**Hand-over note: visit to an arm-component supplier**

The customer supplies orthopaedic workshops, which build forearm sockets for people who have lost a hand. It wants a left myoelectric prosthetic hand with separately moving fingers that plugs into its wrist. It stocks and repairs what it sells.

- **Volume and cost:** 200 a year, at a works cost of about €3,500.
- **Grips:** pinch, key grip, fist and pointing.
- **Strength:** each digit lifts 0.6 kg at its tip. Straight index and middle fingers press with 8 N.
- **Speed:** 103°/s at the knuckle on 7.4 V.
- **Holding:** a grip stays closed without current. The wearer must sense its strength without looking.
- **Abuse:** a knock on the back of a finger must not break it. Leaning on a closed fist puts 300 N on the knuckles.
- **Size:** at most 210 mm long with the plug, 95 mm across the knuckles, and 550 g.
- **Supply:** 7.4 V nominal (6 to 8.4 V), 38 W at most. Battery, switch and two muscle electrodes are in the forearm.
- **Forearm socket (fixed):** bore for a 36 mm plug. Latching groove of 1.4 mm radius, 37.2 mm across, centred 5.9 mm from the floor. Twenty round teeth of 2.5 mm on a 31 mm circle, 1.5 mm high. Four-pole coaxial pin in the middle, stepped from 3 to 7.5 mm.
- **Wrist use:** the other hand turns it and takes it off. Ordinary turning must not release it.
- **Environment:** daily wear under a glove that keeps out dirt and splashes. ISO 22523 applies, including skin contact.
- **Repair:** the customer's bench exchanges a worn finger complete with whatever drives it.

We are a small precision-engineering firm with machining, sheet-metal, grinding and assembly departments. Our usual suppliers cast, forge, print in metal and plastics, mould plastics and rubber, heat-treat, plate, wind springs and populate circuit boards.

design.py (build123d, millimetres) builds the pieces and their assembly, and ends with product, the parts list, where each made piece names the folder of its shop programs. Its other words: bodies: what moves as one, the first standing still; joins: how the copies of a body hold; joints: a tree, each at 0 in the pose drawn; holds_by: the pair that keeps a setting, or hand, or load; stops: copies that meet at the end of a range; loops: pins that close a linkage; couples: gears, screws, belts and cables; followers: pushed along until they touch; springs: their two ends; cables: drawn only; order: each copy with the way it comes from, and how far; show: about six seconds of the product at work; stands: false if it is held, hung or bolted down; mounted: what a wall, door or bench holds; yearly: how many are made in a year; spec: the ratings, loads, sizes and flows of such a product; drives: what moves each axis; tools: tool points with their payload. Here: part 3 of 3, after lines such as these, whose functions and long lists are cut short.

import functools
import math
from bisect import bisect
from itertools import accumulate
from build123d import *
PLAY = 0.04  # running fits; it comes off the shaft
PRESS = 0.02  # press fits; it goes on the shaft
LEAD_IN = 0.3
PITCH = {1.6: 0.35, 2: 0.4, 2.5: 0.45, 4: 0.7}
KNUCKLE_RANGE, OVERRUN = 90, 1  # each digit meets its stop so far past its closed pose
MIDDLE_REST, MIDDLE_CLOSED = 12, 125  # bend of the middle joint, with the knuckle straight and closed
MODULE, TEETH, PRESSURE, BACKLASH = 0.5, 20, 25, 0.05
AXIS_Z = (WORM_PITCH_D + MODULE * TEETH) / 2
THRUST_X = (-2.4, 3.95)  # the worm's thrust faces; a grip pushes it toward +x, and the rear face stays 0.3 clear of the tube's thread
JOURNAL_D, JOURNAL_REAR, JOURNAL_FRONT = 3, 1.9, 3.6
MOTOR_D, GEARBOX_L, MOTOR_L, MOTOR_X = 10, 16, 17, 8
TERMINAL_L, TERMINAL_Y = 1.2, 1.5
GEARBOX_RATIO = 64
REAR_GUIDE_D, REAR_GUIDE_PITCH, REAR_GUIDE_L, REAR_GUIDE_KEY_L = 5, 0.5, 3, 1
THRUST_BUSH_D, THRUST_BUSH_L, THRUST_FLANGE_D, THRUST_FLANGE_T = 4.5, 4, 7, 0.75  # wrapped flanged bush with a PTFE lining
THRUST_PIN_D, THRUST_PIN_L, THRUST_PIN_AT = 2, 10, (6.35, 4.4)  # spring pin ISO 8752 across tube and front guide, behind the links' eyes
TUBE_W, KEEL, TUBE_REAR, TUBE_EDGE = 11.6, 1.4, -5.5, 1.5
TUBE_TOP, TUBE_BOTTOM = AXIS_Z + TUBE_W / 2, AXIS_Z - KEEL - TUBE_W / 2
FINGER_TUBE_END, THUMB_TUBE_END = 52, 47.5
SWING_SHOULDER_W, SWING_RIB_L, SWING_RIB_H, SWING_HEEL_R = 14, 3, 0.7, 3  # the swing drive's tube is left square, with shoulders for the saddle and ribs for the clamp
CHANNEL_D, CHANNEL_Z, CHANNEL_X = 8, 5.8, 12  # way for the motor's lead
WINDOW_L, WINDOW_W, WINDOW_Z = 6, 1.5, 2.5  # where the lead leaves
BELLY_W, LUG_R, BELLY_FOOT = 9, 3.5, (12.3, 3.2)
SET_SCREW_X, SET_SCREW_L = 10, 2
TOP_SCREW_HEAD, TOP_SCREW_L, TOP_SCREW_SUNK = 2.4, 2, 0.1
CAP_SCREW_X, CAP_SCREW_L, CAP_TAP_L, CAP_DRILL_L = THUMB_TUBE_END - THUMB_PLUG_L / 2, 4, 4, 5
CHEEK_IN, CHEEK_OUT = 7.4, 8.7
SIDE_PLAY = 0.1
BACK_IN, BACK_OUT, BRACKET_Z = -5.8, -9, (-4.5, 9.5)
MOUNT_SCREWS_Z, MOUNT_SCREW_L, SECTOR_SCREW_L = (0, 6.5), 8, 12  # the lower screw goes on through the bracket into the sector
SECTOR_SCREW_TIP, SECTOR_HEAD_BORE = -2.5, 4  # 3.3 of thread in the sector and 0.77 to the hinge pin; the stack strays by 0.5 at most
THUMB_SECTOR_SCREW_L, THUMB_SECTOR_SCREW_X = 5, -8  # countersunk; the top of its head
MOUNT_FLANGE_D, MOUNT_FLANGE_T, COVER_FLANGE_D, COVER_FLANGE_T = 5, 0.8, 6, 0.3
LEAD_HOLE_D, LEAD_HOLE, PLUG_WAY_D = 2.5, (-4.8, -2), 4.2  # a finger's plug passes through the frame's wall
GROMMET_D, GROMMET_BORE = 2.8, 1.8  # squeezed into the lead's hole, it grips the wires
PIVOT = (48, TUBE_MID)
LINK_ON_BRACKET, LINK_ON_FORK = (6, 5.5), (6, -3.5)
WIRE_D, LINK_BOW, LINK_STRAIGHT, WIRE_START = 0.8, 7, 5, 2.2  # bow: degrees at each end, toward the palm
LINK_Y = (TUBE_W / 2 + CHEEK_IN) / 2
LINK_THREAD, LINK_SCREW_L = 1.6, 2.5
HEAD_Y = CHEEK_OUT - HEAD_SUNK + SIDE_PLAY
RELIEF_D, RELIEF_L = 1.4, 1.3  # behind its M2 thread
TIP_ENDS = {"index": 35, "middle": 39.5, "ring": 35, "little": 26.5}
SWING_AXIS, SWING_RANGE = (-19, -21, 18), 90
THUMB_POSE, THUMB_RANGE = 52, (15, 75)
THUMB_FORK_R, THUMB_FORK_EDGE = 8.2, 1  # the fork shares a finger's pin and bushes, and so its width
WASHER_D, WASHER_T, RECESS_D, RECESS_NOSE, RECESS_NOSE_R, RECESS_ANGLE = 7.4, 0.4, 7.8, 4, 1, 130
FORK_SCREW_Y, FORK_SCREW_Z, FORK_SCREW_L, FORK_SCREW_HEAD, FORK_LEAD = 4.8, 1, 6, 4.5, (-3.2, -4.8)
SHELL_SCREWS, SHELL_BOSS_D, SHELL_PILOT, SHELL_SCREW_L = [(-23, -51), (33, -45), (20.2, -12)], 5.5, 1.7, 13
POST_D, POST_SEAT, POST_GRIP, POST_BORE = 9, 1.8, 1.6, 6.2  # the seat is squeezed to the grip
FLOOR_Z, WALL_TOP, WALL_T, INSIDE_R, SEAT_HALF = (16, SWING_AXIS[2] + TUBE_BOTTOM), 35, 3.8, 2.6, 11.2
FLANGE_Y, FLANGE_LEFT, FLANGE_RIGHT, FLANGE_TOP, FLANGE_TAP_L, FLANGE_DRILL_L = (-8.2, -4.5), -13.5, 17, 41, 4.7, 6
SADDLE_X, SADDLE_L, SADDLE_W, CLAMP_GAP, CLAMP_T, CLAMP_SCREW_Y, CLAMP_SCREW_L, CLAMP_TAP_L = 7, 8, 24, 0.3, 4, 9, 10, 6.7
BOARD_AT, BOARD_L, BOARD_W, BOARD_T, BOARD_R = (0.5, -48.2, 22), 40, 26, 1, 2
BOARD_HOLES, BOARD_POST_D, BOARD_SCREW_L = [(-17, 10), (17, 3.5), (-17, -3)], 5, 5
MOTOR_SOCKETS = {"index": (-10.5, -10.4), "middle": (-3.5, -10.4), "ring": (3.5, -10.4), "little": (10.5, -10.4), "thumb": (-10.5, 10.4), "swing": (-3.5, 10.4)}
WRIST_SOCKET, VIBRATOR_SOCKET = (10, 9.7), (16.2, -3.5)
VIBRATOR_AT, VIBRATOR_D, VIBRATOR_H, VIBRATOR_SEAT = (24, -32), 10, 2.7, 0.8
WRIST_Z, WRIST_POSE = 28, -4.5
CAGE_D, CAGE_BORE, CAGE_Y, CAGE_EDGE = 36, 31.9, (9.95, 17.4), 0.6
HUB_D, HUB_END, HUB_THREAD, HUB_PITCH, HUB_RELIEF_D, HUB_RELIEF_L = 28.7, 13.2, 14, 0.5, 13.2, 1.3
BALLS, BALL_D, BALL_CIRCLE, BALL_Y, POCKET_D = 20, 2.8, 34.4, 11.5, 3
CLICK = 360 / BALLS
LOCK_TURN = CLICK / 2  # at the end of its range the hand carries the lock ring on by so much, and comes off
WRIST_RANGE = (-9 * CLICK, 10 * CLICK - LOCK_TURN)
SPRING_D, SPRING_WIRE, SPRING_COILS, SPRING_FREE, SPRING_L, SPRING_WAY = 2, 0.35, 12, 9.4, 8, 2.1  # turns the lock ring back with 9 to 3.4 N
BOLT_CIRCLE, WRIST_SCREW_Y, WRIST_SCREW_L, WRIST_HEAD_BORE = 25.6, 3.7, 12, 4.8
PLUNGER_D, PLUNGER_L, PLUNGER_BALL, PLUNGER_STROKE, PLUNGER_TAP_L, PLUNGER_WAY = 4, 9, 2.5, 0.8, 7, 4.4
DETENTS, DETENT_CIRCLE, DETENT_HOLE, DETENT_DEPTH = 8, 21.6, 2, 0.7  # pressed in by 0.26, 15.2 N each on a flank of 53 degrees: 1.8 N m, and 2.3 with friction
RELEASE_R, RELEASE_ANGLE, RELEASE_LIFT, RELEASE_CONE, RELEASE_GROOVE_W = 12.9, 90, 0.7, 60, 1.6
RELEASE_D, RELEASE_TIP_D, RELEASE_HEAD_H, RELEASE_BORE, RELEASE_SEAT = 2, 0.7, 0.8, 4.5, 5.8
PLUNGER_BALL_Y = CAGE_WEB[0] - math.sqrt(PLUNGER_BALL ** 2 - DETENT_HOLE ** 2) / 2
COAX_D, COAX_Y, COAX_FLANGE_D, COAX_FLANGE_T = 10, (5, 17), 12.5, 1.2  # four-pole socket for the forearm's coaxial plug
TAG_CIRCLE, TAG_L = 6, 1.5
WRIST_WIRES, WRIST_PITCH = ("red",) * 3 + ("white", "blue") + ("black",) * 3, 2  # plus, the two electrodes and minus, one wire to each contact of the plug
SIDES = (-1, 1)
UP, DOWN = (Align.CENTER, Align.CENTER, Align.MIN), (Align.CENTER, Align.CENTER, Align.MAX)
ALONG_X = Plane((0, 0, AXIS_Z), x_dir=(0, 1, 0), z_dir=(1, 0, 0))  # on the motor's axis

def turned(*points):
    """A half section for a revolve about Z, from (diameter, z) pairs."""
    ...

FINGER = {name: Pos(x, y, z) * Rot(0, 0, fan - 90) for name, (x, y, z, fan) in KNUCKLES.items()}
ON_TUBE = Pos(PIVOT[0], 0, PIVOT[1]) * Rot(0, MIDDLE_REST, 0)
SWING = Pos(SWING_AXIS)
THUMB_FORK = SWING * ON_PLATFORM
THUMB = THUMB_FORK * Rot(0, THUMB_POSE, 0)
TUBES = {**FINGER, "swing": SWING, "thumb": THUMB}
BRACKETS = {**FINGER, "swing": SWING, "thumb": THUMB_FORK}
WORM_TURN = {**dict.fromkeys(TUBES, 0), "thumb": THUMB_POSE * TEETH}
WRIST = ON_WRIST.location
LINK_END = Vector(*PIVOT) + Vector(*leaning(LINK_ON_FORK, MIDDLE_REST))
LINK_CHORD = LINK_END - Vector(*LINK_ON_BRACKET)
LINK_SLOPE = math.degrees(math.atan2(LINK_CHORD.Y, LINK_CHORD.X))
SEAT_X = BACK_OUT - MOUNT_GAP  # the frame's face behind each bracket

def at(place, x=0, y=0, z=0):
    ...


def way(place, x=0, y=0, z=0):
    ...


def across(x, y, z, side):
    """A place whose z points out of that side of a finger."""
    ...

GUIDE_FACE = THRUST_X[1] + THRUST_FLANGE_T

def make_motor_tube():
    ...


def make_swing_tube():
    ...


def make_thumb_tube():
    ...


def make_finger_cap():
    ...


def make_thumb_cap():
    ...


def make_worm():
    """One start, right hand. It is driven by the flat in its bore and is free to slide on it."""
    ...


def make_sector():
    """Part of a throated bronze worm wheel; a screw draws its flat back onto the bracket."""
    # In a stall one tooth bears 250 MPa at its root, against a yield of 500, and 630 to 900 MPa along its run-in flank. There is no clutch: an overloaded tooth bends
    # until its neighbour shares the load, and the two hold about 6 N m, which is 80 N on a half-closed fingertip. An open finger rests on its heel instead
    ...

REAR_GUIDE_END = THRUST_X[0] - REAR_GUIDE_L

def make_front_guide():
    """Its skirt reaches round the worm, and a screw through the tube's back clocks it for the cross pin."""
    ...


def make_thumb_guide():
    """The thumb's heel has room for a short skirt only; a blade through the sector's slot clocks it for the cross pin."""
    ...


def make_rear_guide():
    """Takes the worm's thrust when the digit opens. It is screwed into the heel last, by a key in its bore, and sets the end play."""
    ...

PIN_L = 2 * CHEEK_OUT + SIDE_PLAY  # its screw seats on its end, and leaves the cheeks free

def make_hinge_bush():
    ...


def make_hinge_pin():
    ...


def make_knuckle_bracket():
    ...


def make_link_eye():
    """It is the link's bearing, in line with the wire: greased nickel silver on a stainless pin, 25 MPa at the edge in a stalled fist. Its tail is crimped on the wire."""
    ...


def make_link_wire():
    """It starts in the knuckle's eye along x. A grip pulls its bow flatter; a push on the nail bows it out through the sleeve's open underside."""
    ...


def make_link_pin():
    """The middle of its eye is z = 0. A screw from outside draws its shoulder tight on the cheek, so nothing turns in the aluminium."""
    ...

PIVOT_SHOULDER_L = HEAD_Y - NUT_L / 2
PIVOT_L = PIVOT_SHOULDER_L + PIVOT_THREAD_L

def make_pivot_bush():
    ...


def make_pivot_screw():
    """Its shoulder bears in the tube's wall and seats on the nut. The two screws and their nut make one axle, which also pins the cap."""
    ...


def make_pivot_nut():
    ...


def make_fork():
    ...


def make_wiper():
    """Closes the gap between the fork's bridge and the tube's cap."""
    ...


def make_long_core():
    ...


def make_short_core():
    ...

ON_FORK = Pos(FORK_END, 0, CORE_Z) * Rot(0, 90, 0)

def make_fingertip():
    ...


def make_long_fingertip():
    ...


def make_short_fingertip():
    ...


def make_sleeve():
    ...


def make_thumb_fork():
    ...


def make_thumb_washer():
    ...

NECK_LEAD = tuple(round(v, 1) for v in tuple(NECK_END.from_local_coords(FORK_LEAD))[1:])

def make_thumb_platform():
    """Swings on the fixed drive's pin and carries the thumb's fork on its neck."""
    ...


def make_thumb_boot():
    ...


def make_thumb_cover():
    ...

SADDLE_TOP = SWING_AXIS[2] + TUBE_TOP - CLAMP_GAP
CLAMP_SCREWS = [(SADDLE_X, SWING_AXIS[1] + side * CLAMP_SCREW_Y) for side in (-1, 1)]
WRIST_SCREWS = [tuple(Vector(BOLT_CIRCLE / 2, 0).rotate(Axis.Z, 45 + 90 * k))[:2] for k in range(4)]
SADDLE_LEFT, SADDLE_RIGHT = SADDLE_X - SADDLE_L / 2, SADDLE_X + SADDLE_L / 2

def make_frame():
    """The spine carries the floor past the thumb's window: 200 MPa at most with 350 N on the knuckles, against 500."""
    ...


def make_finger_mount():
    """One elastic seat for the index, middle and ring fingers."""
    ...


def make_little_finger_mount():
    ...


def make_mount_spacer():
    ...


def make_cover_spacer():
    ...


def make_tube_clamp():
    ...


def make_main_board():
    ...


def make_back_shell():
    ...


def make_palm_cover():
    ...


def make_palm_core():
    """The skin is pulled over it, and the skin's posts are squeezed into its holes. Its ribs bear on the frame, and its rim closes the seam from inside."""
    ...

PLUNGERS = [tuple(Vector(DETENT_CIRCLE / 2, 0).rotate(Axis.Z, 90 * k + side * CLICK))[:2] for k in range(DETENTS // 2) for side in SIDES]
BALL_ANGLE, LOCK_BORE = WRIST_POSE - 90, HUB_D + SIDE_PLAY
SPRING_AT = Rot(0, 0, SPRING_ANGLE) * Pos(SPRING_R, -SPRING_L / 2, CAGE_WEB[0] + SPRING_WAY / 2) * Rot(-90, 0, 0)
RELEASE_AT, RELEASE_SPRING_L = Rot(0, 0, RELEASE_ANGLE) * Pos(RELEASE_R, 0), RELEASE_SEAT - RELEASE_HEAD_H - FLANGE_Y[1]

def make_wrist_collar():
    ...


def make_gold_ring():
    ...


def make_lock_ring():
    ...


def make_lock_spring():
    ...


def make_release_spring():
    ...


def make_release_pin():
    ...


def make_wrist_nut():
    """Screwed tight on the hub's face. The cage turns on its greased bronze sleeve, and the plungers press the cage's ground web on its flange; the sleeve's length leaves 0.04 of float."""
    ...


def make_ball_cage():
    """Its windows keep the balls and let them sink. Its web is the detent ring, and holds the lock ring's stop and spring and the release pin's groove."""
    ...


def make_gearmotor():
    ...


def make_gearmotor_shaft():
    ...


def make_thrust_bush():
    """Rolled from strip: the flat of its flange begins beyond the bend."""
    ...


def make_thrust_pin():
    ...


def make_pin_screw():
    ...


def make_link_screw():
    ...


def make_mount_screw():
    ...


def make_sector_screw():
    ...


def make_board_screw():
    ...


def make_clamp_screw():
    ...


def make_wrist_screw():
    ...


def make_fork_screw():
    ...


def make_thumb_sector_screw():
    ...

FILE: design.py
def top_screw(length):
    with BuildPart() as screw:
        revolve(turned((0, 0), (TOP_SCREW_HEAD, 0), (1.6, 0.8 - TOP_SCREW_HEAD / 2), (1.6, -length), (0, -length)), Axis.Z)
        with PolarLocations(0, 2, angular_range=180):
            Box(1.3, 0.3, 0.5, align=DOWN, mode=Mode.SUBTRACT)
    return screw.part


def make_guide_screw():
    return top_screw(TOP_SCREW_L)


def make_cap_screw():
    return top_screw(CAP_SCREW_L)


def make_set_screw():
    with BuildPart() as screw:
        Cylinder(2 / 2, SET_SCREW_L, align=DOWN)
        chamfer(screw.edges().sort_by(Axis.Z)[0], 0.24)
        with BuildSketch():
            RegularPolygon(0.9 / 2, 6, major_radius=False)
        extrude(amount=-0.8, mode=Mode.SUBTRACT)
    return screw.part


def make_shell_screw():
    with BuildPart() as screw:
        revolve(turned((0, 1.83), (2.8, 1.83), (4.2, 1.06), (4.2, 0), (2.2, 0), (2.2, 1.76 - SHELL_SCREW_L), (0.4, -SHELL_SCREW_L), (0, -SHELL_SCREW_L)), Axis.Z)
        with Locations((0, 0, 1.83)):
            with PolarLocations(0, 2, angular_range=180):
                Box(2.2, 0.5, 1, align=DOWN, mode=Mode.SUBTRACT)
    return screw.part


def make_wrist_ball():
    with BuildPart() as ball:
        Sphere(BALL_D / 2)
    return ball.part


def make_plunger_body():
    r = PLUNGER_BALL / 2
    with BuildPart() as plunger:
        Cylinder(PLUNGER_D / 2, PLUNGER_L, align=DOWN)
        chamfer(plunger.edges().filter_by(GeomType.CIRCLE), 0.08 * PLUNGER_D)
        Cylinder(r - 0.02, 0.15, align=DOWN, mode=Mode.SUBTRACT)  # rolled in, keeps the ball
        with Locations((0, 0, -0.15)):
            Cylinder(r + 0.05, 0.6 * PLUNGER_L, align=DOWN, mode=Mode.SUBTRACT)  # room for the spring
        with Locations((0, 0, -PLUNGER_L)):
            Box(2 * PLUNGER_D, 0.6, 0.7, align=UP, mode=Mode.SUBTRACT)
    return plunger.part


def make_plunger_ball():
    with BuildPart() as ball:
        with Locations((0, 0, PLUNGER_STROKE - PLUNGER_BALL / 2)):
            Sphere(PLUNGER_BALL / 2)
    return ball.part


TAGS = sorted(tuple(Vector(TAG_CIRCLE / 2, 0).rotate(Axis.Z, 10 + k * 360 / len(WRIST_WIRES)))[:2] for k in range(len(WRIST_WIRES)))


def make_coaxial_socket():
    """Four contact rings, one to each step of its bore: plus and minus with three tags each, and the two electrodes."""
    rear, front = COAX_Y
    steps = [p for k, d in enumerate((7.5, 6, 4.5, 3)) for p in ((d, front - 2.5 * k), (d, front - 2.5 * (k + 1)))]
    with BuildPart() as socket:
        revolve(turned((0, rear - COAX_FLANGE_T), (COAX_FLANGE_D, rear - COAX_FLANGE_T), (COAX_FLANGE_D, rear), (COAX_D + PRESS, rear), (COAX_D + PRESS, front - LEAD_IN),
                       (COAX_D - LEAD_IN, front), *steps, (0, steps[-1][1])), Axis.Z)
        with Locations((0, 0, rear - COAX_FLANGE_T)):
            with Locations(*TAGS):
                Cylinder(0.4, TAG_L, align=DOWN)
    return socket.part


GROMMET_L = {"Lead grommet": BACK_IN - SEAT_X + WALL_T, "Neck grommet": 17, "Fork grommet": THUMB_FORK_R + BACK_IN - SIDE_PLAY}


def grommet_of(length):
    with BuildPart() as grommet:
        Cylinder(GROMMET_D / 2, length, align=UP)
        Hole(GROMMET_BORE / 2)
    return grommet.part


def make_lead_grommet():
    return grommet_of(GROMMET_L["Lead grommet"])


def make_neck_grommet():
    return grommet_of(GROMMET_L["Neck grommet"])


def make_fork_grommet():
    return grommet_of(GROMMET_L["Fork grommet"])


def make_vibrator():
    with BuildPart() as vibrator:
        Cylinder(VIBRATOR_D / 2, VIBRATOR_H, align=UP)
        fillet(vibrator.edges().sort_by(Axis.Z)[-1], 0.4)
    return vibrator.part


SH, PH = (4, 2.9, 4.25, 0.5), (17.9, 4.5, 6, 0.55)  # JST SH 2-way and PH 8-way headers: length, width, height, wall

SH_PLUG, PH_PLUG, PLUG_OUT, SH_PITCH = (3, 2.8), (17.8, 4.5), 1.8, 1
SH3, SH3_PLUG = ((length + SH_PITCH, *rest) for length, *rest in (SH, SH_PLUG))  # JST SH 3-way: the vibrator's plug enters no motor's socket


def header(length, width, height, wall):
    with BuildPart() as socket:
        Box(length, width, height, align=UP)
        with Locations((0, 0, height)):
            Box(length - 2 * wall, width - 2 * wall, height - 1.5, align=DOWN, mode=Mode.SUBTRACT)
            with Locations((0, width / 2, 0)):  # keyway
                Box(length / 4, width / 2, height - 1.5, align=DOWN, mode=Mode.SUBTRACT)
    return socket.part


def plug(length, width, height, wall, top):
    with BuildPart() as housing:
        with Locations((0, 0, 1.5)):
            Box(length - 2 * wall + PRESS, width - 2 * wall + PRESS, height - 1.5, align=UP)
            with Locations((0, width / 4, 0)):  # key
                Box(length / 4 - 0.1, width / 2, height - 1.5, align=UP)
        with Locations((0, 0, height)):
            Box(*top, PLUG_OUT, align=UP)
    return housing.part


def make_motor_socket():
    return header(*SH)


def make_motor_plug():
    return plug(*SH, SH_PLUG)


def make_vibrator_socket():
    return header(*SH3)


def make_vibrator_plug():
    return plug(*SH3, SH3_PLUG)


def make_wrist_socket():
    return header(*PH)


def make_wrist_plug():
    return plug(*PH, PH_PLUG)


# ---------------------------------------------------------------- assembly
ON_AXIS = ALONG_X.location
FORKS = {name: place * ON_TUBE for name, place in FINGER.items()}
LINKS = [(name, side) for name in FINGER for side in SIDES]
BOARD = Pos(BOARD_AT)
FORK_SCREWS = [Pos(BACK_IN, side * FORK_SCREW_Y, FORK_SCREW_Z) * Rot(0, 90, 0) for side in SIDES]
WORM_PHASE = -90  # a gap of the worm faces the sector's top tooth


def link_start(name, side):
    return FINGER[name] * Pos(LINK_ON_BRACKET[0], side * LINK_Y, LINK_ON_BRACKET[1]) * Rot(0, LINK_BOW - LINK_SLOPE, 0)


def link_ends(name, side):
    return link_start(name, side), FINGER[name] * Pos(LINK_END.X, side * LINK_Y, LINK_END.Y) * Rot(0, 180 - LINK_SLOPE - LINK_BOW, 0)


def worm_place(name):
    return TUBES[name] * ON_AXIS * Rot(0, 0, WORM_PHASE + WORM_TURN[name])


if __name__ == "__main__":
    finger_tube, finger_cap, thumb_cap, cap_screw, pivot_nut = make_motor_tube(), make_finger_cap(), make_thumb_cap(), make_cap_screw(), make_pivot_nut()
    mount_spacer, cover_spacer = make_mount_spacer(), make_cover_spacer()
    gearmotor, shaft, worm, sector = make_gearmotor(), make_gearmotor_shaft(), make_worm(), make_sector()
    front_guide, rear_guide, guide_screw, set_screw = make_front_guide(), make_rear_guide(), make_guide_screw(), make_set_screw()
    hinge_bush, pin, pin_screw, bracket, mount_screw = make_hinge_bush(), make_hinge_pin(), make_pin_screw(), make_knuckle_bracket(), make_mount_screw()
    wire, eye, link_pin, fork, wiper, sleeve = make_link_wire(), make_link_eye(), make_link_pin(), make_fork(), make_wiper(), make_sleeve()
    pivot_bush, pivot_screw, long_core, tip = make_pivot_bush(), make_pivot_screw(), make_long_core(), make_fingertip()
    fork_screw, clamp_screw, board_screw, shell_screw, wrist_screw = make_fork_screw(), make_clamp_screw(), make_board_screw(), make_shell_screw(), make_wrist_screw()
    thrust_bush, thrust_pin, sector_screw, link_screw = make_thrust_bush(), make_thrust_pin(), make_sector_screw(), make_link_screw()
    grommet, ball, plunger, plunger_ball, socket, motor_plug = make_lead_grommet(), make_wrist_ball(), make_plunger_body(), make_plunger_ball(), make_motor_socket(), make_motor_plug()
    assembly = Compound(children=[
        Pos() * make_frame(),  # Frame-1
        Pos() * make_back_shell(),  # Back shell-1
        Pos() * make_palm_cover(),  # Palm cover-1
        Pos() * make_palm_core(),  # Palm core-1
        *[Pos(*p, FLOOR_Z[0] - POST_GRIP) * Rot(180, 0, 0) * cover_spacer for p in SHELL_SCREWS],  # Cover spacer
        *[Pos(*p, FLOOR_Z[0] - POST_GRIP - COVER_FLANGE_T) * Rot(180, 0, 0) * shell_screw for p in SHELL_SCREWS],  # Shell screw
        Pos() * make_finger_mount(),  # Finger mount-1
        *[place * Pos(BACK_IN, *LEAD_HOLE) * Rot(0, -90, 0) * grommet for place in FINGER.values()],  # Lead grommet
        SWING * Pos(BACK_IN, *NECK_LEAD) * Rot(0, -90, 0) * make_neck_grommet(),  # Neck grommet-1
        THUMB_FORK * Pos(BACK_IN, *FORK_LEAD) * Rot(0, -90, 0) * make_fork_grommet(),  # Fork grommet-1
        FINGER["little"] * Plane.YZ.offset(SEAT_X).location * make_little_finger_mount(),  # Little finger mount-1
        *[place * bracket for place in FINGER.values()],  # Knuckle bracket
        *[place * Pos(SEAT_X - WALL_T, 0, z) * Rot(0, -90, 0) * mount_spacer for place in FINGER.values() for z in MOUNT_SCREWS_Z],  # Mount spacer
        *[place * Pos(SEAT_X - WALL_T - MOUNT_FLANGE_T, 0, MOUNT_SCREWS_Z[1]) * Rot(0, -90, 0) * mount_screw for place in FINGER.values()],  # Mount screw
        *[place * Pos(SECTOR_SCREW_TIP - SECTOR_SCREW_L, 0, 0) * Rot(0, -90, 0) * sector_screw for place in (*FINGER.values(), SWING)],  # Sector screw
        *[place * finger_tube for place in FINGER.values()],  # Motor tube
        SWING * make_swing_tube(),  # Swing tube-1
        THUMB * make_thumb_tube(),  # Thumb tube-1
        *[place * Pos(FINGER_TUBE_END, 0, 0) * finger_cap for place in FINGER.values()],  # Finger cap
        *[place * across(PIVOT[0], 0, PIVOT[1], 1) * pivot_nut for place in FINGER.values()],  # Pivot nut
        *[place * Pos(THUMB_TUBE_END, 0, 0) * thumb_cap for place in (SWING, THUMB)],  # Thumb cap
        *[place * Pos(CAP_SCREW_X, 0, TUBE_TOP - TOP_SCREW_SUNK) * cap_screw for place in (SWING, THUMB)],  # Cap screw
        *[place * ON_AXIS * gearmotor for place in TUBES.values()],  # Gearmotor
        *[worm_place(name) * shaft for name in TUBES],  # Gearmotor shaft
        *[worm_place(name) * worm for name in TUBES],  # Worm
        *[place * ON_AXIS * front_guide for place in (*FINGER.values(), SWING)],  # Front guide
        THUMB * ON_AXIS * make_thumb_guide(),  # Thumb guide-1
        *[place * ON_AXIS * Pos(0, 0, GUIDE_FACE) * Rot(180, 0, 0) * thrust_bush for place in TUBES.values()],  # Thrust bush
        *[place * across(THRUST_PIN_AT[0], 0, THRUST_PIN_AT[1], 1) * thrust_pin for place in TUBES.values()],  # Thrust pin
        *[place * ON_AXIS * rear_guide for place in TUBES.values()],  # Rear guide
        *[place * Pos(0, 0, TUBE_TOP - TOP_SCREW_SUNK) * guide_screw for place in (*FINGER.values(), SWING)],  # Guide screw
        *[place * Pos(SET_SCREW_X, 0, AXIS_Z - MOTOR_D / 2 - SET_SCREW_L + 0.01) * Rot(180, 0, 0) * set_screw for place in TUBES.values()],  # Set screw
        *[place * across(0, BELLY_W / 2, 0, side) * hinge_bush for place in TUBES.values() for side in SIDES],  # Hinge bush
        *[place * Rot(90, 0, 0) * sector for place in BRACKETS.values()],  # Sector
        *[place * across(0, CHEEK_OUT, 0, -1) * pin for place in BRACKETS.values()],  # Hinge pin
        *[place * across(0, PIN_L - CHEEK_OUT, 0, 1) * pin_screw for place in BRACKETS.values()],  # Pin screw
        *[link_start(*link) * wire for link in LINKS],  # Link wire
        *[end * across(0, 0, 0, link[1]) * eye for link in LINKS for end in link_ends(*link)],  # Link eye
        *[end * across(0, 0, 0, link[1]) * link_pin for link in LINKS for end in link_ends(*link)],  # Link pin
        *[end * across(0, CHEEK_OUT - LINK_Y, 0, link[1]) * link_screw for link in LINKS for end in link_ends(*link)],  # Link screw
        *[place * sleeve for place in FINGER.values()],  # Sleeve
        *[place * fork for place in FORKS.values()],  # Fork
        *[place * wiper for place in FORKS.values()],  # Wiper
        *[FORKS[name] * Pos(0, side * CHEEK_IN, 0) * across(0, 0, 0, -side) * pivot_bush for name, side in LINKS],  # Pivot bush
        *[FINGER[name] * across(PIVOT[0], HEAD_Y, PIVOT[1], side) * pivot_screw for name, side in LINKS],  # Pivot screw
        *[FORKS[name] * ON_FORK * long_core for name in ("index", "middle", "ring")],  # Long core
        FORKS["little"] * ON_FORK * make_short_core(),  # Short core-1
        *[FORKS[name] * tip for name in ("index", "ring")],  # Fingertip
        FORKS["middle"] * make_long_fingertip(),  # Long fingertip-1
        FORKS["little"] * make_short_fingertip(),  # Short fingertip-1
        SWING * make_thumb_platform(),  # Thumb platform-1
        THUMB_FORK * make_thumb_boot(),  # Thumb boot-1
        THUMB_FORK * make_thumb_fork(),  # Thumb fork-1
        *[THUMB_FORK * place * fork_screw for place in FORK_SCREWS],  # Fork screw
        THUMB_FORK * Pos(THUMB_SECTOR_SCREW_X, 0, 0) * Rot(0, -90, 0) * make_thumb_sector_screw(),  # Thumb sector screw-1
        THUMB_FORK * across(0, CHEEK_OUT - WASHER_T, 0, 1) * make_thumb_washer(),  # Thumb washer-1
        THUMB * make_thumb_cover(),  # Thumb cover-1
        Pos(SADDLE_X, SWING_AXIS[1], SADDLE_TOP + CLAMP_GAP) * make_tube_clamp(),  # Tube clamp-1
        *[Pos(*p, SADDLE_TOP + CLAMP_GAP + CLAMP_T) * clamp_screw for p in CLAMP_SCREWS],  # Clamp screw
        BOARD * make_main_board(),  # Main board-1
        *[BOARD * Pos(*p, BOARD_T) * board_screw for p in BOARD_HOLES],  # Board screw
        *[BOARD * Pos(*p, BOARD_T) * socket for p in MOTOR_SOCKETS.values()],  # Motor socket
        *[BOARD * Pos(*p, BOARD_T) * motor_plug for p in MOTOR_SOCKETS.values()],  # Motor plug
        BOARD * Pos(*VIBRATOR_SOCKET, BOARD_T) * make_vibrator_socket(),  # Vibrator socket-1
        BOARD * Pos(*VIBRATOR_SOCKET, BOARD_T) * make_vibrator_plug(),  # Vibrator plug-1
        BOARD * Pos(*WRIST_SOCKET, BOARD_T) * make_wrist_socket(),  # Wrist socket-1
        BOARD * Pos(*WRIST_SOCKET, BOARD_T) * make_wrist_plug(),  # Wrist plug-1
        Pos(*VIBRATOR_AT, FLOOR_Z[1] - VIBRATOR_SEAT) * make_vibrator(),  # Vibrator-1
        WRIST * make_wrist_collar(),  # Wrist collar-1
        *[WRIST * Pos(*p, WRIST_SCREW_Y) * wrist_screw for p in WRIST_SCREWS],  # Wrist screw
        WRIST * make_coaxial_socket(),  # Coaxial socket-1
        *[WRIST * Pos(*p, HUB_END) * plunger for p in PLUNGERS],  # Plunger body
        *[WRIST * Pos(*p, PLUNGER_BALL_Y + PLUNGER_BALL / 2 - PLUNGER_STROKE) * plunger_ball for p in PLUNGERS],  # Plunger ball
        WRIST * make_gold_ring(),  # Gold ring-1
        WRIST * make_lock_ring(),  # Lock ring-1
        WRIST * SPRING_AT * make_lock_spring(),  # Lock spring-1
        *[WRIST * Rot(0, 0, BALL_ANGLE + k * CLICK) * Pos(BALL_CIRCLE / 2, 0, BALL_Y) * ball for k in range(BALLS)],  # Wrist ball
        WRIST * make_ball_cage(),  # Ball cage-1
        WRIST * make_wrist_nut(),  # Wrist nut-1
        WRIST * RELEASE_AT * make_release_pin(),  # Release pin-1
        WRIST * RELEASE_AT * Pos(0, 0, FLANGE_Y[1]) * make_release_spring(),  # Release spring-1
    ])


# ---------------------------------------------------------------- product
DRIVE_NO = {name: k + 1 for k, name in enumerate(TUBES)}
TIPS = {"index": ("Long core-1", "Fingertip-1"), "middle": ("Long core-2", "Long fingertip-1"), "ring": ("Long core-3", "Fingertip-2"), "little": ("Short core-1", "Short fingertip-1")}
TUBE_OF = {**{name: [f"{piece}-{DRIVE_NO[name]}" for piece in ("Motor tube", "Finger cap", "Pivot nut")] for name in FINGER},
           "swing": ["Swing tube-1", "Thumb cap-1", "Cap screw-1"], "thumb": ["Thumb tube-1", "Thumb cap-2", "Cap screw-2"]}
GUIDE_OF = {**{name: [f"Front guide-{k}", f"Guide screw-{k}"] for name, k in DRIVE_NO.items()}, "thumb": ["Thumb guide-1"]}
JOINT_OF = {**{name: f"{name} knuckle" for name in FINGER}, "thumb": "thumb flexion", "swing": "thumb swing"}
BODY_OF = {**{name: name for name in FINGER}, "thumb": "thumb", "swing": "hand"}


def one(piece, name):
    return f"{piece}-{DRIVE_NO[name]}"


def sided(piece, name, side):
    return f"{piece}-{2 * DRIVE_NO[name] - (side < 0)}"


def pair(piece, name):
    return [sided(piece, name, side) for side in SIDES]


def at_ends(piece, name, side):
    first = 2 * LINKS.index((name, side)) + 1
    return [f"{piece}-{first}", f"{piece}-{first + 1}"]


def every(piece, count):
    return [f"{piece}-{k + 1}" for k in range(count)]


def link_name(name, side):
    return f"{name} {'inner' if side < 0 else 'outer'} link"


def in_tube(name):
    return [*TUBE_OF[name], *GUIDE_OF[name], *pair("Hinge bush", name), *[one(piece, name) for piece in ("Gearmotor", "Thrust bush", "Thrust pin", "Rear guide", "Set screw")]]


def on_pin(name):
    return [one("Sector", name), one("Hinge pin", name), one("Pin screw", name)]


def link_pivots(name, end):
    return [at_ends(piece, name, side)[end] for piece in ("Link pin", "Link screw") for side in SIDES]


def put(copies, place, x=0, y=0, z=0, travel=25):
    return {"put": [copies] if isinstance(copies, str) else copies, "from": way(place, x, y, z), "travel": travel}


def drive_steps(name):
    """Guide and worm are put on the motor's shaft on the bench, greased, and slid into the tube as one. With its screws and pin out, a rod through the heel pushes all of it out again."""
    (tube, cap, keeper), (guide, *guide_screw), place = TUBE_OF[name], GUIDE_OF[name], TUBES[name]
    if name in FINGER:
        closing = [{"group": f"{name} cap", "steps": [{"put": [cap]}, put(keeper, place, y=1, travel=10)]}, put(f"@{name} cap", place, x=1, travel=12)]
    else:
        closing = [put(cap, place, x=1, travel=12), put(keeper, place, z=1, travel=6)]
    cartridge = [{"put": [guide]}, put(one("Thrust bush", name), place, x=-1, travel=14), put([one("Gearmotor", name), one("Gearmotor shaft", name)], place, x=1, travel=10), put(one("Worm", name), place, x=-1, travel=14)]
    return [{"put": [tube]}, *[put(sided("Hinge bush", name, side), place, y=side, travel=8) for side in SIDES],
            {"group": f"{name} cartridge", "steps": cartridge}, put(f"@{name} cartridge", place, x=1, travel=62), *[put(c, place, z=1, travel=6) for c in guide_screw],
            put(one("Thrust pin", name), place, y=1, travel=14), put(one("Set screw", name), place, z=-1, travel=8), put(one("Rear guide", name), place, x=-1, travel=6), *closing]


def pin_steps(name):
    return [put(one("Hinge pin", name), BRACKETS[name], y=-1), put(one("Pin screw", name), BRACKETS[name], y=1, travel=8)]


def link_steps(name, side):
    """The link, with its pins in its eyes, comes up between the cheeks and is pushed outward onto its seats."""
    place, eyes = FINGER[name], zip(at_ends("Link eye", name, side), link_ends(name, side))
    link = [{"put": [sided("Link wire", name, side)]}, *[put(e, p, x=-1, travel=6) for e, p in eyes], put(at_ends("Link pin", name, side), place, y=-side, travel=6)]
    return [{"group": link_name(name, side), "steps": link}, {"put": ["@" + link_name(name, side)], "path": [way(place, y=-3 * side), way(place, z=-25)]}]


def finger_steps(name):
    """Bracket, links and end segment are joined first; the sleeved tube then drops in between the links. Each sector is run in on its own worm, washed and greased."""
    place, end, (inner, outer) = FINGER[name], FORKS[name], (at_ends("Link screw", name, side) for side in SIDES)
    segment = [{"put": [one("Fork", name)]}, *[put(sided("Pivot bush", name, side), end, y=-side, travel=5) for side in SIDES], put(one("Wiper", name), end, z=1, travel=6), *[put(c, end, x=1) for c in TIPS[name]]]
    drive = [*drive_steps(name), put(one("Sleeve", name), place, x=1, travel=50), put(one("Sector", name), place, z=-1, travel=14)]
    return [{"put": [one("Knuckle bracket", name)]}, *link_steps(name, -1), {"group": f"{name} end segment", "steps": segment}, {"put": [f"@{name} end segment"], "path": [way(place, y=-3), way(place, z=25)]},
            put(inner, place, y=-1, travel=6), *link_steps(name, 1), put(outer, place, y=1, travel=6),
            {"group": f"{name} drive", "steps": drive}, {"put": [f"@{name} drive"], "path": [way(place, x=0.3, z=4), way(place, z=25)]}, *pin_steps(name),
            put(one("Lead grommet", name), place, x=-1, travel=6), *[put(sided("Pivot screw", name, side), place, y=side, travel=12) for side in SIDES]]


HAND, DETENT_NO = Pos(), range(1, DETENTS + 1)
FORK_STEPS = [{"put": ["Thumb fork-1"]}, put(one("Sector", "thumb"), THUMB_FORK, x=1), put("Thumb sector screw-1", THUMB_FORK, x=-1, travel=10), put("Fork grommet-1", THUMB_FORK, x=1)]
THUMB_STEPS = [*drive_steps("swing"), put(one("Sector", "swing"), SWING, z=-1, travel=14), put("Thumb platform-1", SWING, x=-1), *pin_steps("swing"), put(one("Sector screw", "swing"), SWING, x=-1),
               put("Neck grommet-1", SWING, x=-1), put("Thumb boot-1", SWING, x=-1, travel=35), {"group": "thumb fork", "steps": FORK_STEPS}, put("@thumb fork", THUMB_FORK, x=1),
               put(every("Fork screw", 2), THUMB_FORK, x=1), {"group": "thumb drive", "steps": drive_steps("thumb")}, put("@thumb drive", THUMB, z=1),
               put("Thumb washer-1", THUMB_FORK, y=1, travel=5), *pin_steps("thumb"), put("Thumb cover-1", THUMB, x=1, travel=60)]
COLLAR_STEPS = [{"put": ["Wrist collar-1"]}, put("Coaxial socket-1", WRIST, z=-1, travel=30), *[put([f"Plunger body-{k}", f"Plunger ball-{k}"], WRIST, z=-1) for k in DETENT_NO],
                put("Gold ring-1", WRIST, z=1, travel=14), put("Release pin-1", WRIST, z=-1), put("Release spring-1", WRIST, z=-1)]
SOCKETS, PLUGS = ([*every(f"Motor {half}", len(MOTOR_SOCKETS)), f"Vibrator {half}-1", f"Wrist {half}-1"] for half in ("socket", "plug"))
BOARD_STEPS = [{"put": ["Main board-1"]}, put(SOCKETS, HAND, z=1, travel=8)]

# Leads: two wires side by side, from each motor's terminals under the motor, out of the tube's side, round the hinge and through the bracket
LEAD_D, LEAD_APART, SUPPLY_D = 0.7, 0.4, 0.9


def stop(body_name, place, point, heading):
    return [body_name, at(place, *point), way(place, *Vector(heading).normalized())]


def out_of_tube(name, s):
    back, e = MOTOR_X + GEARBOX_L + MOTOR_L, s * LEAD_APART
    path = [((back + 0.6, s * TERMINAL_Y, AXIS_Z - 2.5), (0.4, -0.2 * s, -1)), ((back - 1.5, e, 2.4), (-1, 0, 0)), ((CHANNEL_X + 8, e, 2.4), (-1, 0, 0)),
            ((CHANNEL_X + 3 - 1.5 * e, -3, WINDOW_Z), (-1, -1, 0)), ((CHANNEL_X - 2.5, -5.3, 2 + e), (-1, -0.1, -0.3))]
    return [stop(BODY_OF[name], TUBES[name], *p) for p in path]


def into_plug(name, s, heading):
    (x, y), pin = (VIBRATOR_SOCKET, s * SH_PITCH) if name == "vibrator" else (MOTOR_SOCKETS[name], s * SH_PITCH / 2)
    top, rise = BOARD_T + SH[2] + PLUG_OUT, Vector(heading).normalized() * 3
    return [stop("hand", BOARD, (x + pin - rise.X, y - rise.Y + s * LEAD_APART * abs(rise.X) / 3, top + 3.2), heading), stop("hand", BOARD, (x + pin, y, top), (0, 0, -1))]


def finger_lead(name, s):
    e, (y, z) = s * LEAD_APART, LEAD_HOLE
    heading = {"index": (1, 0, 0), "middle": (0.6, 1, 0), "ring": (-0.6, 1, 0), "little": (-1, -0.3, 0)}[name]
    path = [((1, -6 + e, -3.9), (-1, 0, 0)), ((BACK_IN, y + e, z), (-1, 0, 0)), ((SEAT_X - WALL_T, y + e, z), (-1, 0, 0)), ((SEAT_X - WALL_T - 2.6, y + e, z + 3), (0, 0, 1))]
    return [*out_of_tube(name, s), *[stop("hand", FINGER[name], *p) for p in path], *into_plug(name, s, heading)]


def thumb_lead(s):
    """A wave between the lug and the fork's cheek is the slack that the thumb takes up as it opens."""
    e, (y, z) = s * LEAD_APART, FORK_LEAD
    wave = stop("thumb", THUMB, (3.3, -6.5 + e, -0.3), (-1, -0.2, -2))
    path = [((-3.8, -4.1 + e, -5.1), (-1, 1.2, 0.3)), ((BACK_IN, y + e, z), (-1, 0, 0))]
    neck = [((x, NECK_LEAD[0] + e, NECK_LEAD[1]), (1, 0, 0)) for x in (BACK_IN - 16, BACK_IN)] + [((0, -6 + e, -4.2), (1, -0.1, 0))]
    return [*out_of_tube("thumb", s), wave, *[stop("thumb platform", THUMB_FORK, *p) for p in path], *[stop("thumb platform", SWING, *p) for p in neck],
            stop("hand", SWING, (7, -8.5 + e, 2), (0.3, -0.5, 1)), *into_plug("thumb", s, (0, -1, 0))]


def swing_lead(s):
    return [*out_of_tube("swing", s)[:-1], stop("hand", SWING, (CHANNEL_X + 1.5 - s * LEAD_APART, -8.5, 4.5), (0, -1, 1)), *into_plug("swing", s, (0.3, -1, 0))]


def vibrator_lead(s):
    x, y = VIBRATOR_AT
    return [stop("hand", HAND, (x + s * LEAD_APART, y - VIBRATOR_D / 2, FLOOR_Z[1] + 1), (0, -1, 0)), stop("hand", HAND, (x + s * LEAD_APART, y - 11, FLOOR_Z[1] + 7), (0, -0.6, 1)), *into_plug("vibrator", s, (-1, -0.5, 0))]


def wrist_lead(k):
    """From its tag, as one of a flat band past the saddle and over the swing drive, down into its contact."""
    across_band, top, over = k - (len(WRIST_WIRES) - 1) / 2, BOARD_T + PH[2] + PLUG_OUT, SWING_AXIS[2] + TUBE_TOP + SWING_RIB_H + 1.5
    x, y, band = WRIST_SOCKET[0] + across_band * WRIST_PITCH, WRIST_SOCKET[1], SADDLE_LEFT - 1.5 + k - len(WRIST_WIRES) + 1
    return [stop("hand", WRIST, (*TAGS[k], COAX_Y[0] - COAX_FLANGE_T - TAG_L), (0, 0, -1)), stop("hand", HAND, (band, FLANGE_Y[0], WRIST_Z + 3.5), (0, -1, 0.4)),
            stop("hand", HAND, (band, SWING_AXIS[1] + TUBE_W / 2, over), (0, -1, 0.4)), stop("hand", HAND, (band + 1, SWING_AXIS[1] - 3, over + CLAMP_T + 1.5), (0.4, -1, 0.4)),
            stop("hand", BOARD, (x - 0.4 * k - 0.5, y + 3.5, top + 9), (0.2 + 0.15 * k, -1, -0.5)), stop("hand", BOARD, (x, y, top), (0, 0, -1))]


def male(d, pitch, start, end):
    return [{"male": True, "d": d, "pitch": pitch, "from": [0, 0, start], "to": [0, 0, end]}]


def made(name, material, finish, **more):
    return {name: {"folder": name.lower().replace(" ", "_"), "material": material, "finish": finish, **more}}


def screw(name, what, d, length, grams, start=0, finish="stainless steel"):
    return {name: {"bought": what, "material": "stainless steel", "finish": finish, "grams": grams, "threads": male(d, PITCH[d], start, -length)}}


ALLOY, STAINLESS, CHROME_STEEL, GEAR_STEEL = "aluminium 7075-T6", "stainless steel 303", "stainless steel 420", "case-hardening steel 16MnCr5"
BALL_STEEL, BRONZE, BRASS, NICKEL_SILVER, ACETAL = "bearing steel 100Cr6", "phosphor bronze", "brass C360", "nickel silver", "acetal (POM)"
ANODISED, MATT, RUBBER, DARK_BRONZE = "#1b1c20 anodised aluminium", "#2b2b2d plastic", "#2a2a2c rubber", "#2a2622 blackened bronze"
VOLTS, RATED_A, STALL_A = 7.4, 0.3, 1
GEARMOTOR = f"DC gear motor 10 x 33, {GEARBOX_RATIO}:1 planetary, {VOLTS} V {RATED_A} A, {STALL_A} A at stall, 345 rpm"
PLUNGER = "ball plunger M4 x 9, slot, steel, heavy spring, 12 to 22 N"
PIECES = [
    *[made(name, ALLOY, ANODISED) for name in ("Frame", "Knuckle bracket", "Fork", "Thumb platform", "Thumb fork", "Tube clamp")],
    made("Wrist collar", ALLOY, ANODISED, threads=male(HUB_THREAD, HUB_PITCH, CAGE_Y[1], HUB_END + HUB_RELIEF_L)),
    *[made(name, ALLOY, "#2b2b2d anodised aluminium") for name in ("Motor tube", "Swing tube", "Thumb tube")], *[made(name, ACETAL, MATT) for name in ("Finger cap", "Thumb cap")],
    *[made(name, ALLOY, "aluminium") for name in ("Long core", "Short core")], made("Thumb washer", ALLOY, "#404043 anodised aluminium"),
    made("Sector", BRONZE, "bronze"), made("Worm", GEAR_STEEL, "steel"),
    *[made(name, BRONZE, "bronze") for name in ("Front guide", "Thumb guide", "Wrist nut")], made("Hinge bush", BRONZE, DARK_BRONZE),
    made("Rear guide", BRONZE, DARK_BRONZE, threads=male(REAR_GUIDE_D, REAR_GUIDE_PITCH, THRUST_X[0], REAR_GUIDE_END)),
    *[made(name, BRASS, "brass") for name in ("Pivot bush", "Pivot nut", "Gold ring")],
    *[made(name, STAINLESS, "stainless steel") for name in ("Mount spacer", "Cover spacer", "Link pin")], *[made(name, CHROME_STEEL, "stainless steel") for name in ("Hinge pin", "Ball cage", "Lock ring")],
    made("Pivot screw", STAINLESS, "stainless steel", threads=male(2, PITCH[2], -PIVOT_SHOULDER_L - RELIEF_L, -PIVOT_L)),
    made("Lock spring", "stainless steel 304", "stainless steel"), made("Release spring", "spring steel", "steel"), made("Release pin", BALL_STEEL, "blackened steel"),
    # The links come from the wire's maker with their bow heat-set. They bow freely to 115 degrees of fold (2.4% of strain), then lie on the fork's bridge (about 3%), and spring back from 6%
    {"Link wire": {"bought": f"superelastic nickel-titanium wire ASTM F2063, {WIRE_D} x {LINK_CHORD.length - 2 * WIRE_START:.0f}, bowed", "material": "nickel-titanium", "finish": "stainless steel", "grams": 0.14}},
    made("Link eye", NICKEL_SILVER, "nickel silver"),
    *[made(name, "PA12", MATT) for name in ("Back shell", "Palm core")], made("Wiper", "PA12", "#4a4a4e plastic"),
    *[made(name, "silicone", RUBBER) for name in ("Palm cover", "Sleeve", "Fingertip", "Long fingertip", "Short fingertip", "Thumb cover", "Thumb boot")],
    *[made(name, "rubber NBR", "black rubber") for name in ("Finger mount", "Little finger mount")], made("Main board", "FR4", "green"),

    {"Gearmotor": {"bought": GEARMOTOR, "material": "steel", "finish": "nickel", "grams": 14.8}, "Gearmotor shaft": {"bought": GEARMOTOR, "material": "stainless steel", "finish": "steel", "grams": 0.2},
     "Thrust bush": {"bought": f"flanged composite bush {JOURNAL_D} x {THRUST_BUSH_D} x {THRUST_BUSH_L}, flange {THRUST_FLANGE_D}, steel lined with PTFE", "material": "steel", "finish": "steel", "grams": 0.35},
     "Thrust pin": {"bought": f"slotted spring pin ISO 8752 {THRUST_PIN_D} x {THRUST_PIN_L}, heavy duty, 2.82 kN", "material": "spring steel", "finish": "blackened spring steel", "grams": 0.146, "flexible": True},
     "Thumb sector screw": {"bought": f"ISO10642 M2x{THUMB_SECTOR_SCREW_L}"}, "Board screw": {"bought": f"ISO4762 M2x{BOARD_SCREW_L}"}, "Clamp screw": {"bought": f"ISO4762 M2.5x{CLAMP_SCREW_L}"},
     "Wrist screw": {"bought": f"ISO4762 M2.5x{WRIST_SCREW_L}"}, "Fork screw": {"bought": f"ISO10642 M2x{FORK_SCREW_L}"}, "Set screw": {"bought": f"ISO4026 M2x{SET_SCREW_L}"},
     "Shell screw": {"bought": f"TAPPING 2.2x{SHELL_SCREW_L}"}, "Wrist ball": {"bought": f"BALL {BALL_D}"},
     "Plunger body": {"bought": PLUNGER, "material": "mild steel", "finish": "blackened steel", "grams": 0.67, "threads": male(4, PITCH[4], -PLUNGER_L, 0)},
     "Plunger ball": {"bought": PLUNGER, "material": "hardened steel", "finish": "hardened steel", "grams": 0.064},
     "Coaxial socket": {"bought": "four-pole coaxial wrist socket (slip ring), 8.4 V 5 A", "material": "brass", "finish": "gold", "grams": 4},
     "Vibrator": {"bought": "coin vibration motor 10 x 2.7, 3 V 80 mA, self-adhesive", "material": "steel", "finish": "nickel", "grams": 1},
     "Motor socket": {"bought": "JST SH header BM02B-SRSS-TB, 2-way, 1 A", "material": "PA6", "finish": "ivory plastic", "grams": 0.08},
     "Motor plug": {"bought": "JST SH plug SHR-02V-S, 2-way, 1 A", "material": "PA6", "finish": "white plastic", "grams": 0.05},
     "Vibrator socket": {"bought": "JST SH header BM03B-SRSS-TB, 3-way, 1 A", "material": "PA6", "finish": "ivory plastic", "grams": 0.1},
     "Vibrator plug": {"bought": "JST SH plug SHR-03V-S, 3-way, 1 A", "material": "PA6", "finish": "white plastic", "grams": 0.06},
     "Wrist socket": {"bought": "JST PH header B8B-PH-K, 8-way, 2 A a contact", "material": "PA6", "finish": "ivory plastic", "grams": 0.5},
     "Wrist plug": {"bought": "JST PH plug PHR-8, 8-way, 2 A a contact", "material": "PA6", "finish": "white plastic", "grams": 0.5}},
    {name: {"bought": f"silicone sleeving {GROMMET_D} x {GROMMET_BORE}, {length:g} long", "material": "silicone", "finish": "black rubber", "grams": round(0.004 * length, 2)} for name, length in GROMMET_L.items()},
    screw("Pin screw", "wafer head screw M2 x 4, hexalobular socket, stainless", 2, 4, 0.17),
    screw("Link screw", f"wafer head screw M{LINK_THREAD} x {LINK_SCREW_L}, hexalobular socket, blackened stainless", LINK_THREAD, LINK_SCREW_L, 0.08, finish="blackened steel"),
    *[screw(name, f"hexalobular cheese head screw ISO 14580 M2 x {length}, stainless A2-70", 2, length, grams) for name, length, grams in (("Sector screw", SECTOR_SCREW_L, 0.37), ("Mount screw", MOUNT_SCREW_L, 0.29))],
    *[screw(name, f"countersunk precision screw M1.6 x {length}, cross recess, blackened stainless", 1.6, length, grams, -0.4, "blackened steel")
      for name, length, grams in (("Guide screw", TOP_SCREW_L, 0.03), ("Cap screw", CAP_SCREW_L, 0.06))]]

# The motor gives 3.2 mN m at stall and 0.9 for good, x 64 x 0.73 in the gearbox, x 20 x 0.3 in the worm. It works only while a grip closes: the worm then holds without current.
# The 0.3 counts the teeth, polished steel on bronze in molybdenum disulphide grease (friction 0.1), and the PTFE thrust face and the journals (0.06)
RATED, PEAK, SPEED = 0.25, 0.9, 103
TIP_FORCE = 8
FIST = {JOINT_OF[name]: 80 for name in FINGER}
OPEN = dict.fromkeys(FIST, 0)

product = {
    "name": "Myoelectric prosthetic hand",
    "yearly": 200,
    "pieces": {name: entry for some in PIECES for name, entry in some.items()},
    "bodies": {
        "wrist plug": ["Ball cage-1", "Lock spring-1", *every("Wrist ball", BALLS)],
        "lock ring": ["Lock ring-1"],
        "hand": ["Frame-1", "Back shell-1", "Palm cover-1", "Palm core-1", *every("Cover spacer", 3), *every("Shell screw", 3), "Finger mount-1", "Little finger mount-1",
                 *every("Knuckle bracket", 4), *every("Lead grommet", 4), *every("Mount spacer", 8), *every("Mount screw", 4), *every("Sector screw", 4),  # the brackets give about a degree on their rubber
                 *[c for name in FINGER for c in (*on_pin(name), *link_pivots(name, 0))], *in_tube("swing"), "Tube clamp-1", *every("Clamp screw", 2), "Main board-1", *every("Board screw", 3),
                 *SOCKETS, *PLUGS, "Vibrator-1",
                 "Wrist collar-1", *every("Wrist screw", 4), "Coaxial socket-1", *every("Plunger body", DETENTS), "Gold ring-1", "Wrist nut-1", "Release spring-1"],
        "release pin": ["Release pin-1"],
        **{f"detent {k}": [f"Plunger ball-{k}"] for k in DETENT_NO},
        **{name: [*in_tube(name), one("Sleeve", name), *pair("Pivot screw", name)] for name in FINGER},
        **{f"{name} tip": [one("Fork", name), one("Wiper", name), *pair("Pivot bush", name), *link_pivots(name, 1), *TIPS[name]] for name in FINGER},
        **{link_name(*link): [sided("Link wire", *link), *at_ends("Link eye", *link)] for link in LINKS},
        "thumb platform": ["Thumb platform-1", "Neck grommet-1", "Fork grommet-1", *on_pin("swing"), one("Sector screw", "swing"), "Thumb boot-1", "Thumb fork-1", *every("Fork screw", 2), "Thumb sector screw-1", "Thumb washer-1", *on_pin("thumb")],
        "thumb": [*in_tube("thumb"), "Thumb cover-1"],
        **{f"{name} worm": [one("Worm", name), one("Gearmotor shaft", name)] for name in TUBES}},
    "joins": [  # every screw that goes into metal has thread-locking compound on it
        *[[bush, TUBE_OF[name][0], "press"] for name in TUBES for bush in pair("Hinge bush", name)],
        *[[bush, one("Fork", name), "press"] for name in FINGER for bush in pair("Pivot bush", name)],
        *[[TIPS[name][0], one("Fork", name), "press"] for name in FINGER], *[[*TIPS[name][::-1], "snap"] for name in FINGER],
        *[[TIPS[name][1], one("Fork", name), "glue"] for name in FINGER],  # silicone adhesive on primed faces
        *[[one("Thrust bush", name), GUIDE_OF[name][0], "press"] for name in TUBES], *[[one("Thrust pin", name), TUBE_OF[name][0], "press"] for name in TUBES],
        *[[one("Rear guide", name), TUBE_OF[name][0], "glue"] for name in TUBES],  # the compound alone keeps its setting; it is of low strength, and lets go to a key
        *[[one("Pivot nut", name), one("Finger cap", name), "press"] for name in FINGER],
        *[[one("Wiper", name), one("Fork", name), "glue"] for name in FINGER],
        *[[one("Sleeve", name), TUBE_OF[name][0], "press"] for name in FINGER], ["Thumb cover-1", "Thumb tube-1", "press"], ["Palm cover-1", "Palm core-1", "press"],  # stretched on by hand
        *[[e, sided("Link wire", *link), "crimp"] for link in LINKS for e in at_ends("Link eye", *link)],
        ["Swing tube-1", "Tube clamp-1", "clamp"], ["Vibrator-1", "Frame-1", "glue"],
        *[[c, "Main board-1", "solder"] for c in SOCKETS],
        *[[p, c, "press"] for p, c in zip(PLUGS, SOCKETS)],  # plugged in and pulled by hand
        *[[one("Lead grommet", name), one("Knuckle bracket", name), "press"] for name in FINGER], ["Neck grommet-1", "Thumb platform-1", "press"], ["Fork grommet-1", "Thumb fork-1", "press"],  # squeezed in by hand
        ["Coaxial socket-1", "Wrist collar-1", "press"], ["Gold ring-1", "Wrist collar-1", "press"]],
    "joints": [
        {"name": "wrist lock", "type": "hinge", "on": "wrist plug", "moves": "lock ring", "at": at(WRIST, z=BALL_Y), "axis": [0, 1, 0], "range": [0, LOCK_TURN]},
        {"name": "wrist", "type": "hinge", "on": "lock ring", "moves": "hand", "at": at(WRIST, z=BALL_Y), "axis": [0, 1, 0], "range": WRIST_RANGE, "holds_by": ["Plunger ball-1", "Ball cage-1"]},
        *[{"name": f"detent {k + 1}", "type": "slide", "on": "hand", "moves": f"detent {k + 1}", "at": at(WRIST, *p, PLUNGER_BALL_Y), "axis": [0, -1, 0], "range": [0, 0.55]} for k, p in enumerate(PLUNGERS)],
        {"name": "release pin", "type": "slide", "on": "hand", "moves": "release pin", "at": at(WRIST * RELEASE_AT, z=RELEASE_SEAT), "axis": [0, -1, 0], "range": [0, RELEASE_LIFT + PLAY]},
        *[{"name": JOINT_OF[name], "type": "hinge", "on": "hand", "moves": name, "at": at(place), "axis": way(place, y=1), "range": [0, KNUCKLE_RANGE]} for name, place in FINGER.items()],
        *[{"name": f"{name} middle joint", "type": "hinge", "on": name, "moves": f"{name} tip", "at": at(place), "axis": way(place, y=1), "range": [0, MIDDLE_CLOSED - MIDDLE_REST]} for name, place in FORKS.items()],
        *[{"name": link_name(*link), "type": "hinge", "on": "hand", "moves": link_name(*link), "at": at(link_start(*link)), "axis": way(FINGER[link[0]], y=1)} for link in LINKS],
        {"name": "thumb swing", "type": "hinge", "on": "hand", "moves": "thumb platform", "at": at(SWING), "axis": [0, -1, 0], "range": [0, SWING_RANGE]},
        {"name": "thumb flexion", "type": "hinge", "on": "thumb platform", "moves": "thumb", "at": at(THUMB), "axis": way(THUMB, y=1), "range": [end - THUMB_POSE for end in THUMB_RANGE]},
        *[{"name": f"{name} worm", "type": "hinge", "on": BODY_OF[name], "moves": f"{name} worm", "at": at(place, z=AXIS_Z), "axis": way(place, x=1)} for name, place in TUBES.items()]],
    "loops": [{"between": [link_name(*link), f"{link[0]} tip"], "at": at(link_ends(*link)[1]), "axis": way(FINGER[link[0]], y=1)} for link in LINKS],
    "couples": [{"follows": f"{name} worm", "drive": JOINT_OF[name], "ratio": TEETH, "between": [one("Worm", name), one("Sector", name)]} for name in TUBES],
    "followers": [*[{"joint": f"detent {k}", "between": [f"Plunger ball-{k}", "Ball cage-1"], "toward": -1} for k in DETENT_NO],
                  {"joint": "release pin", "between": ["Release pin-1", "Ball cage-1"], "toward": -1}],
    "stops": [*[{"joint": "wrist", "at": end, "between": ["Wrist collar-1", "Lock ring-1"]} for end in WRIST_RANGE],
              *[{"joint": "wrist lock", "at": end, "between": ["Lock ring-1", "Ball cage-1"]} for end in (0, LOCK_TURN)]],
    "springs": [{"copy": "Lock spring-1", "from": ["lock ring", at(WRIST * SPRING_AT)], "to": ["wrist plug", at(WRIST * SPRING_AT, z=SPRING_L)]},
                {"copy": "Release spring-1", "from": ["hand", at(WRIST * RELEASE_AT, z=FLANGE_Y[1])], "to": ["release pin", at(WRIST * RELEASE_AT, z=RELEASE_SEAT - RELEASE_HEAD_H)]}],
    "drives": [{"joint": JOINT_OF[name], "by": [one("Gearmotor", name), one("Gearmotor shaft", name)], "rated": RATED, "peak": PEAK, "speed": SPEED} for name in TUBES],
    "tools": [*[{"on": TIPS[name][1], "at": at(FORKS[name], TIP_ENDS[name] - 6, 0, -5), "payload_kg": 0.6} for name in FINGER], {"on": "Thumb cover-1", "at": at(THUMB, 54, 0, -1), "payload_kg": 0.6}],
    # Supply: 7.4 V (6 to 8.4), 5 A for a moment with five motors stalled in a grip (the swing is set before), from the forearm's battery (which has its own protection) and switch
    # through the coaxial socket, three wires and contacts each way, and a slow 5 A fuse.
    # Logic: 3.3 V, 0.12 A, from the board's regulator. The two electrode signals come through the same socket and plug to the controller's analogue inputs.
    # Motors: six H-bridges, each motor on a two-wire lead and plug of its own. Each bridge limits its current to 1 A and counts its commutator's ripples, 6 a turn or 21 to a degree
    # of the joint, so a move ends at a count, whatever the battery gives, or by a stall on what is gripped. The controller reads the battery through a divider.
    # Vibrator: 3.3 V, 80 mA, by a transistor, on the outer contacts of a three-way plug. There are no brakes or stop button: the worms hold, and the forearm's switch cuts the drives.
    # The counts are zeroed at rated current: fingers and swing on their tubes' heels, and the thumb's flexion on its spur. An opened finger is parked there, 0.3 degrees past straight.
    "cables": [
        *[{"d": LEAD_D, "finish": "black plastic", "through": finger_lead(name, s)} for name in FINGER for s in SIDES],
        *[{"d": LEAD_D, "finish": "black plastic" if s < 0 else "red plastic", "through": lead(s)} for lead in (thumb_lead, swing_lead, vibrator_lead) for s in SIDES],
        *[{"d": SUPPLY_D, "finish": f"{colour} plastic", "through": wrist_lead(k)} for k, colour in enumerate(WRIST_WIRES)]],
    "order": [
        {"put": ["Frame-1"]}, put("Vibrator-1", HAND, z=1, travel=30), put("Finger mount-1", HAND, y=-1), put("Little finger mount-1", FINGER["little"], x=1),
        *[step for name in ("little", "index", "ring", "middle") for step in (
            {"group": f"{name} finger", "steps": finger_steps(name)}, put(f"@{name} finger", FINGER[name], x=1, travel=35), put(pair("Mount spacer", name), FINGER[name], x=-1, travel=8),
            put([one("Sector screw", name), one("Mount screw", name)], FINGER[name], x=-1, travel=80))],
        {"group": "palm", "steps": [{"put": ["Palm core-1"]}, put("Palm cover-1", HAND, z=-1, travel=45)]}, put("@palm", HAND, z=-1, travel=45),
        {"group": "thumb", "steps": THUMB_STEPS}, put("@thumb", HAND, x=-1, travel=75), put("Tube clamp-1", HAND, z=1), put(every("Clamp screw", 2), HAND, z=1),
        {"group": "collar", "steps": COLLAR_STEPS}, put("@collar", WRIST, z=1), put(every("Wrist screw", 4), WRIST, z=1, travel=30),
        put("Lock ring-1", WRIST, z=1, travel=12), *[put(f"Wrist ball-{k + 1}", WRIST * Rot(0, 0, BALL_ANGLE + k * CLICK), x=1, travel=6) for k in range(BALLS)],
        {"group": "cage", "steps": [{"put": ["Ball cage-1"]}, put("Lock spring-1", WRIST, z=-1, travel=8)]}, put("@cage", WRIST, z=1, travel=12), put("Wrist nut-1", WRIST, z=1, travel=6),
        {"group": "board", "steps": BOARD_STEPS}, put("@board", HAND, z=1, travel=30), put(every("Board screw", 3), HAND, z=1), put(PLUGS, HAND, z=1),
        put("Back shell-1", HAND, z=1, travel=40), put(every("Cover spacer", 3), HAND, z=-1), put(every("Shell screw", 3), HAND, z=-1)],
    "show": [
        {"move": {"thumb swing": 64, "thumb flexion": -30}, "seconds": 0.8},
        {"move": {"index knuckle": 56, "middle knuckle": 56, "thumb flexion": 11}, "seconds": 0.9},  # precision grip: the pads of thumb and index meet
        {"move": {**OPEN, "thumb flexion": -30}, "seconds": 0.7},
        {"move": {"thumb swing": 44, "wrist": 54}, "seconds": 0.7},  # the wearer's other hand turns the wrist by three detents
        {"move": FIST, "seconds": 0.9},
        {"move": {"thumb flexion": 18}, "seconds": 0.7},  # key grip: the thumb meets the side of the index
        {"move": {"thumb flexion": -10}, "seconds": 0.4},
        {"move": {"index knuckle": 0}, "seconds": 0.8},  # pointing
        {"move": {**OPEN, "thumb swing": 0, "thumb flexion": 0, "wrist": 0}, "seconds": 1}],
    "stands": False,
    "mounted": ["Ball cage-1"],  # in the forearm's socket, by its balls and its teeth
    "spec": {"grams": 470, "volts": VOLTS, "watts": 38,
             "loads": [{"on": TIPS[name][1], "newtons": TIP_FORCE, "way": way(FORKS[name], z=1), "at": at(FORKS[name], TIP_ENDS[name] - 6, 0, -5)} for name in ("index", "middle")]},
}
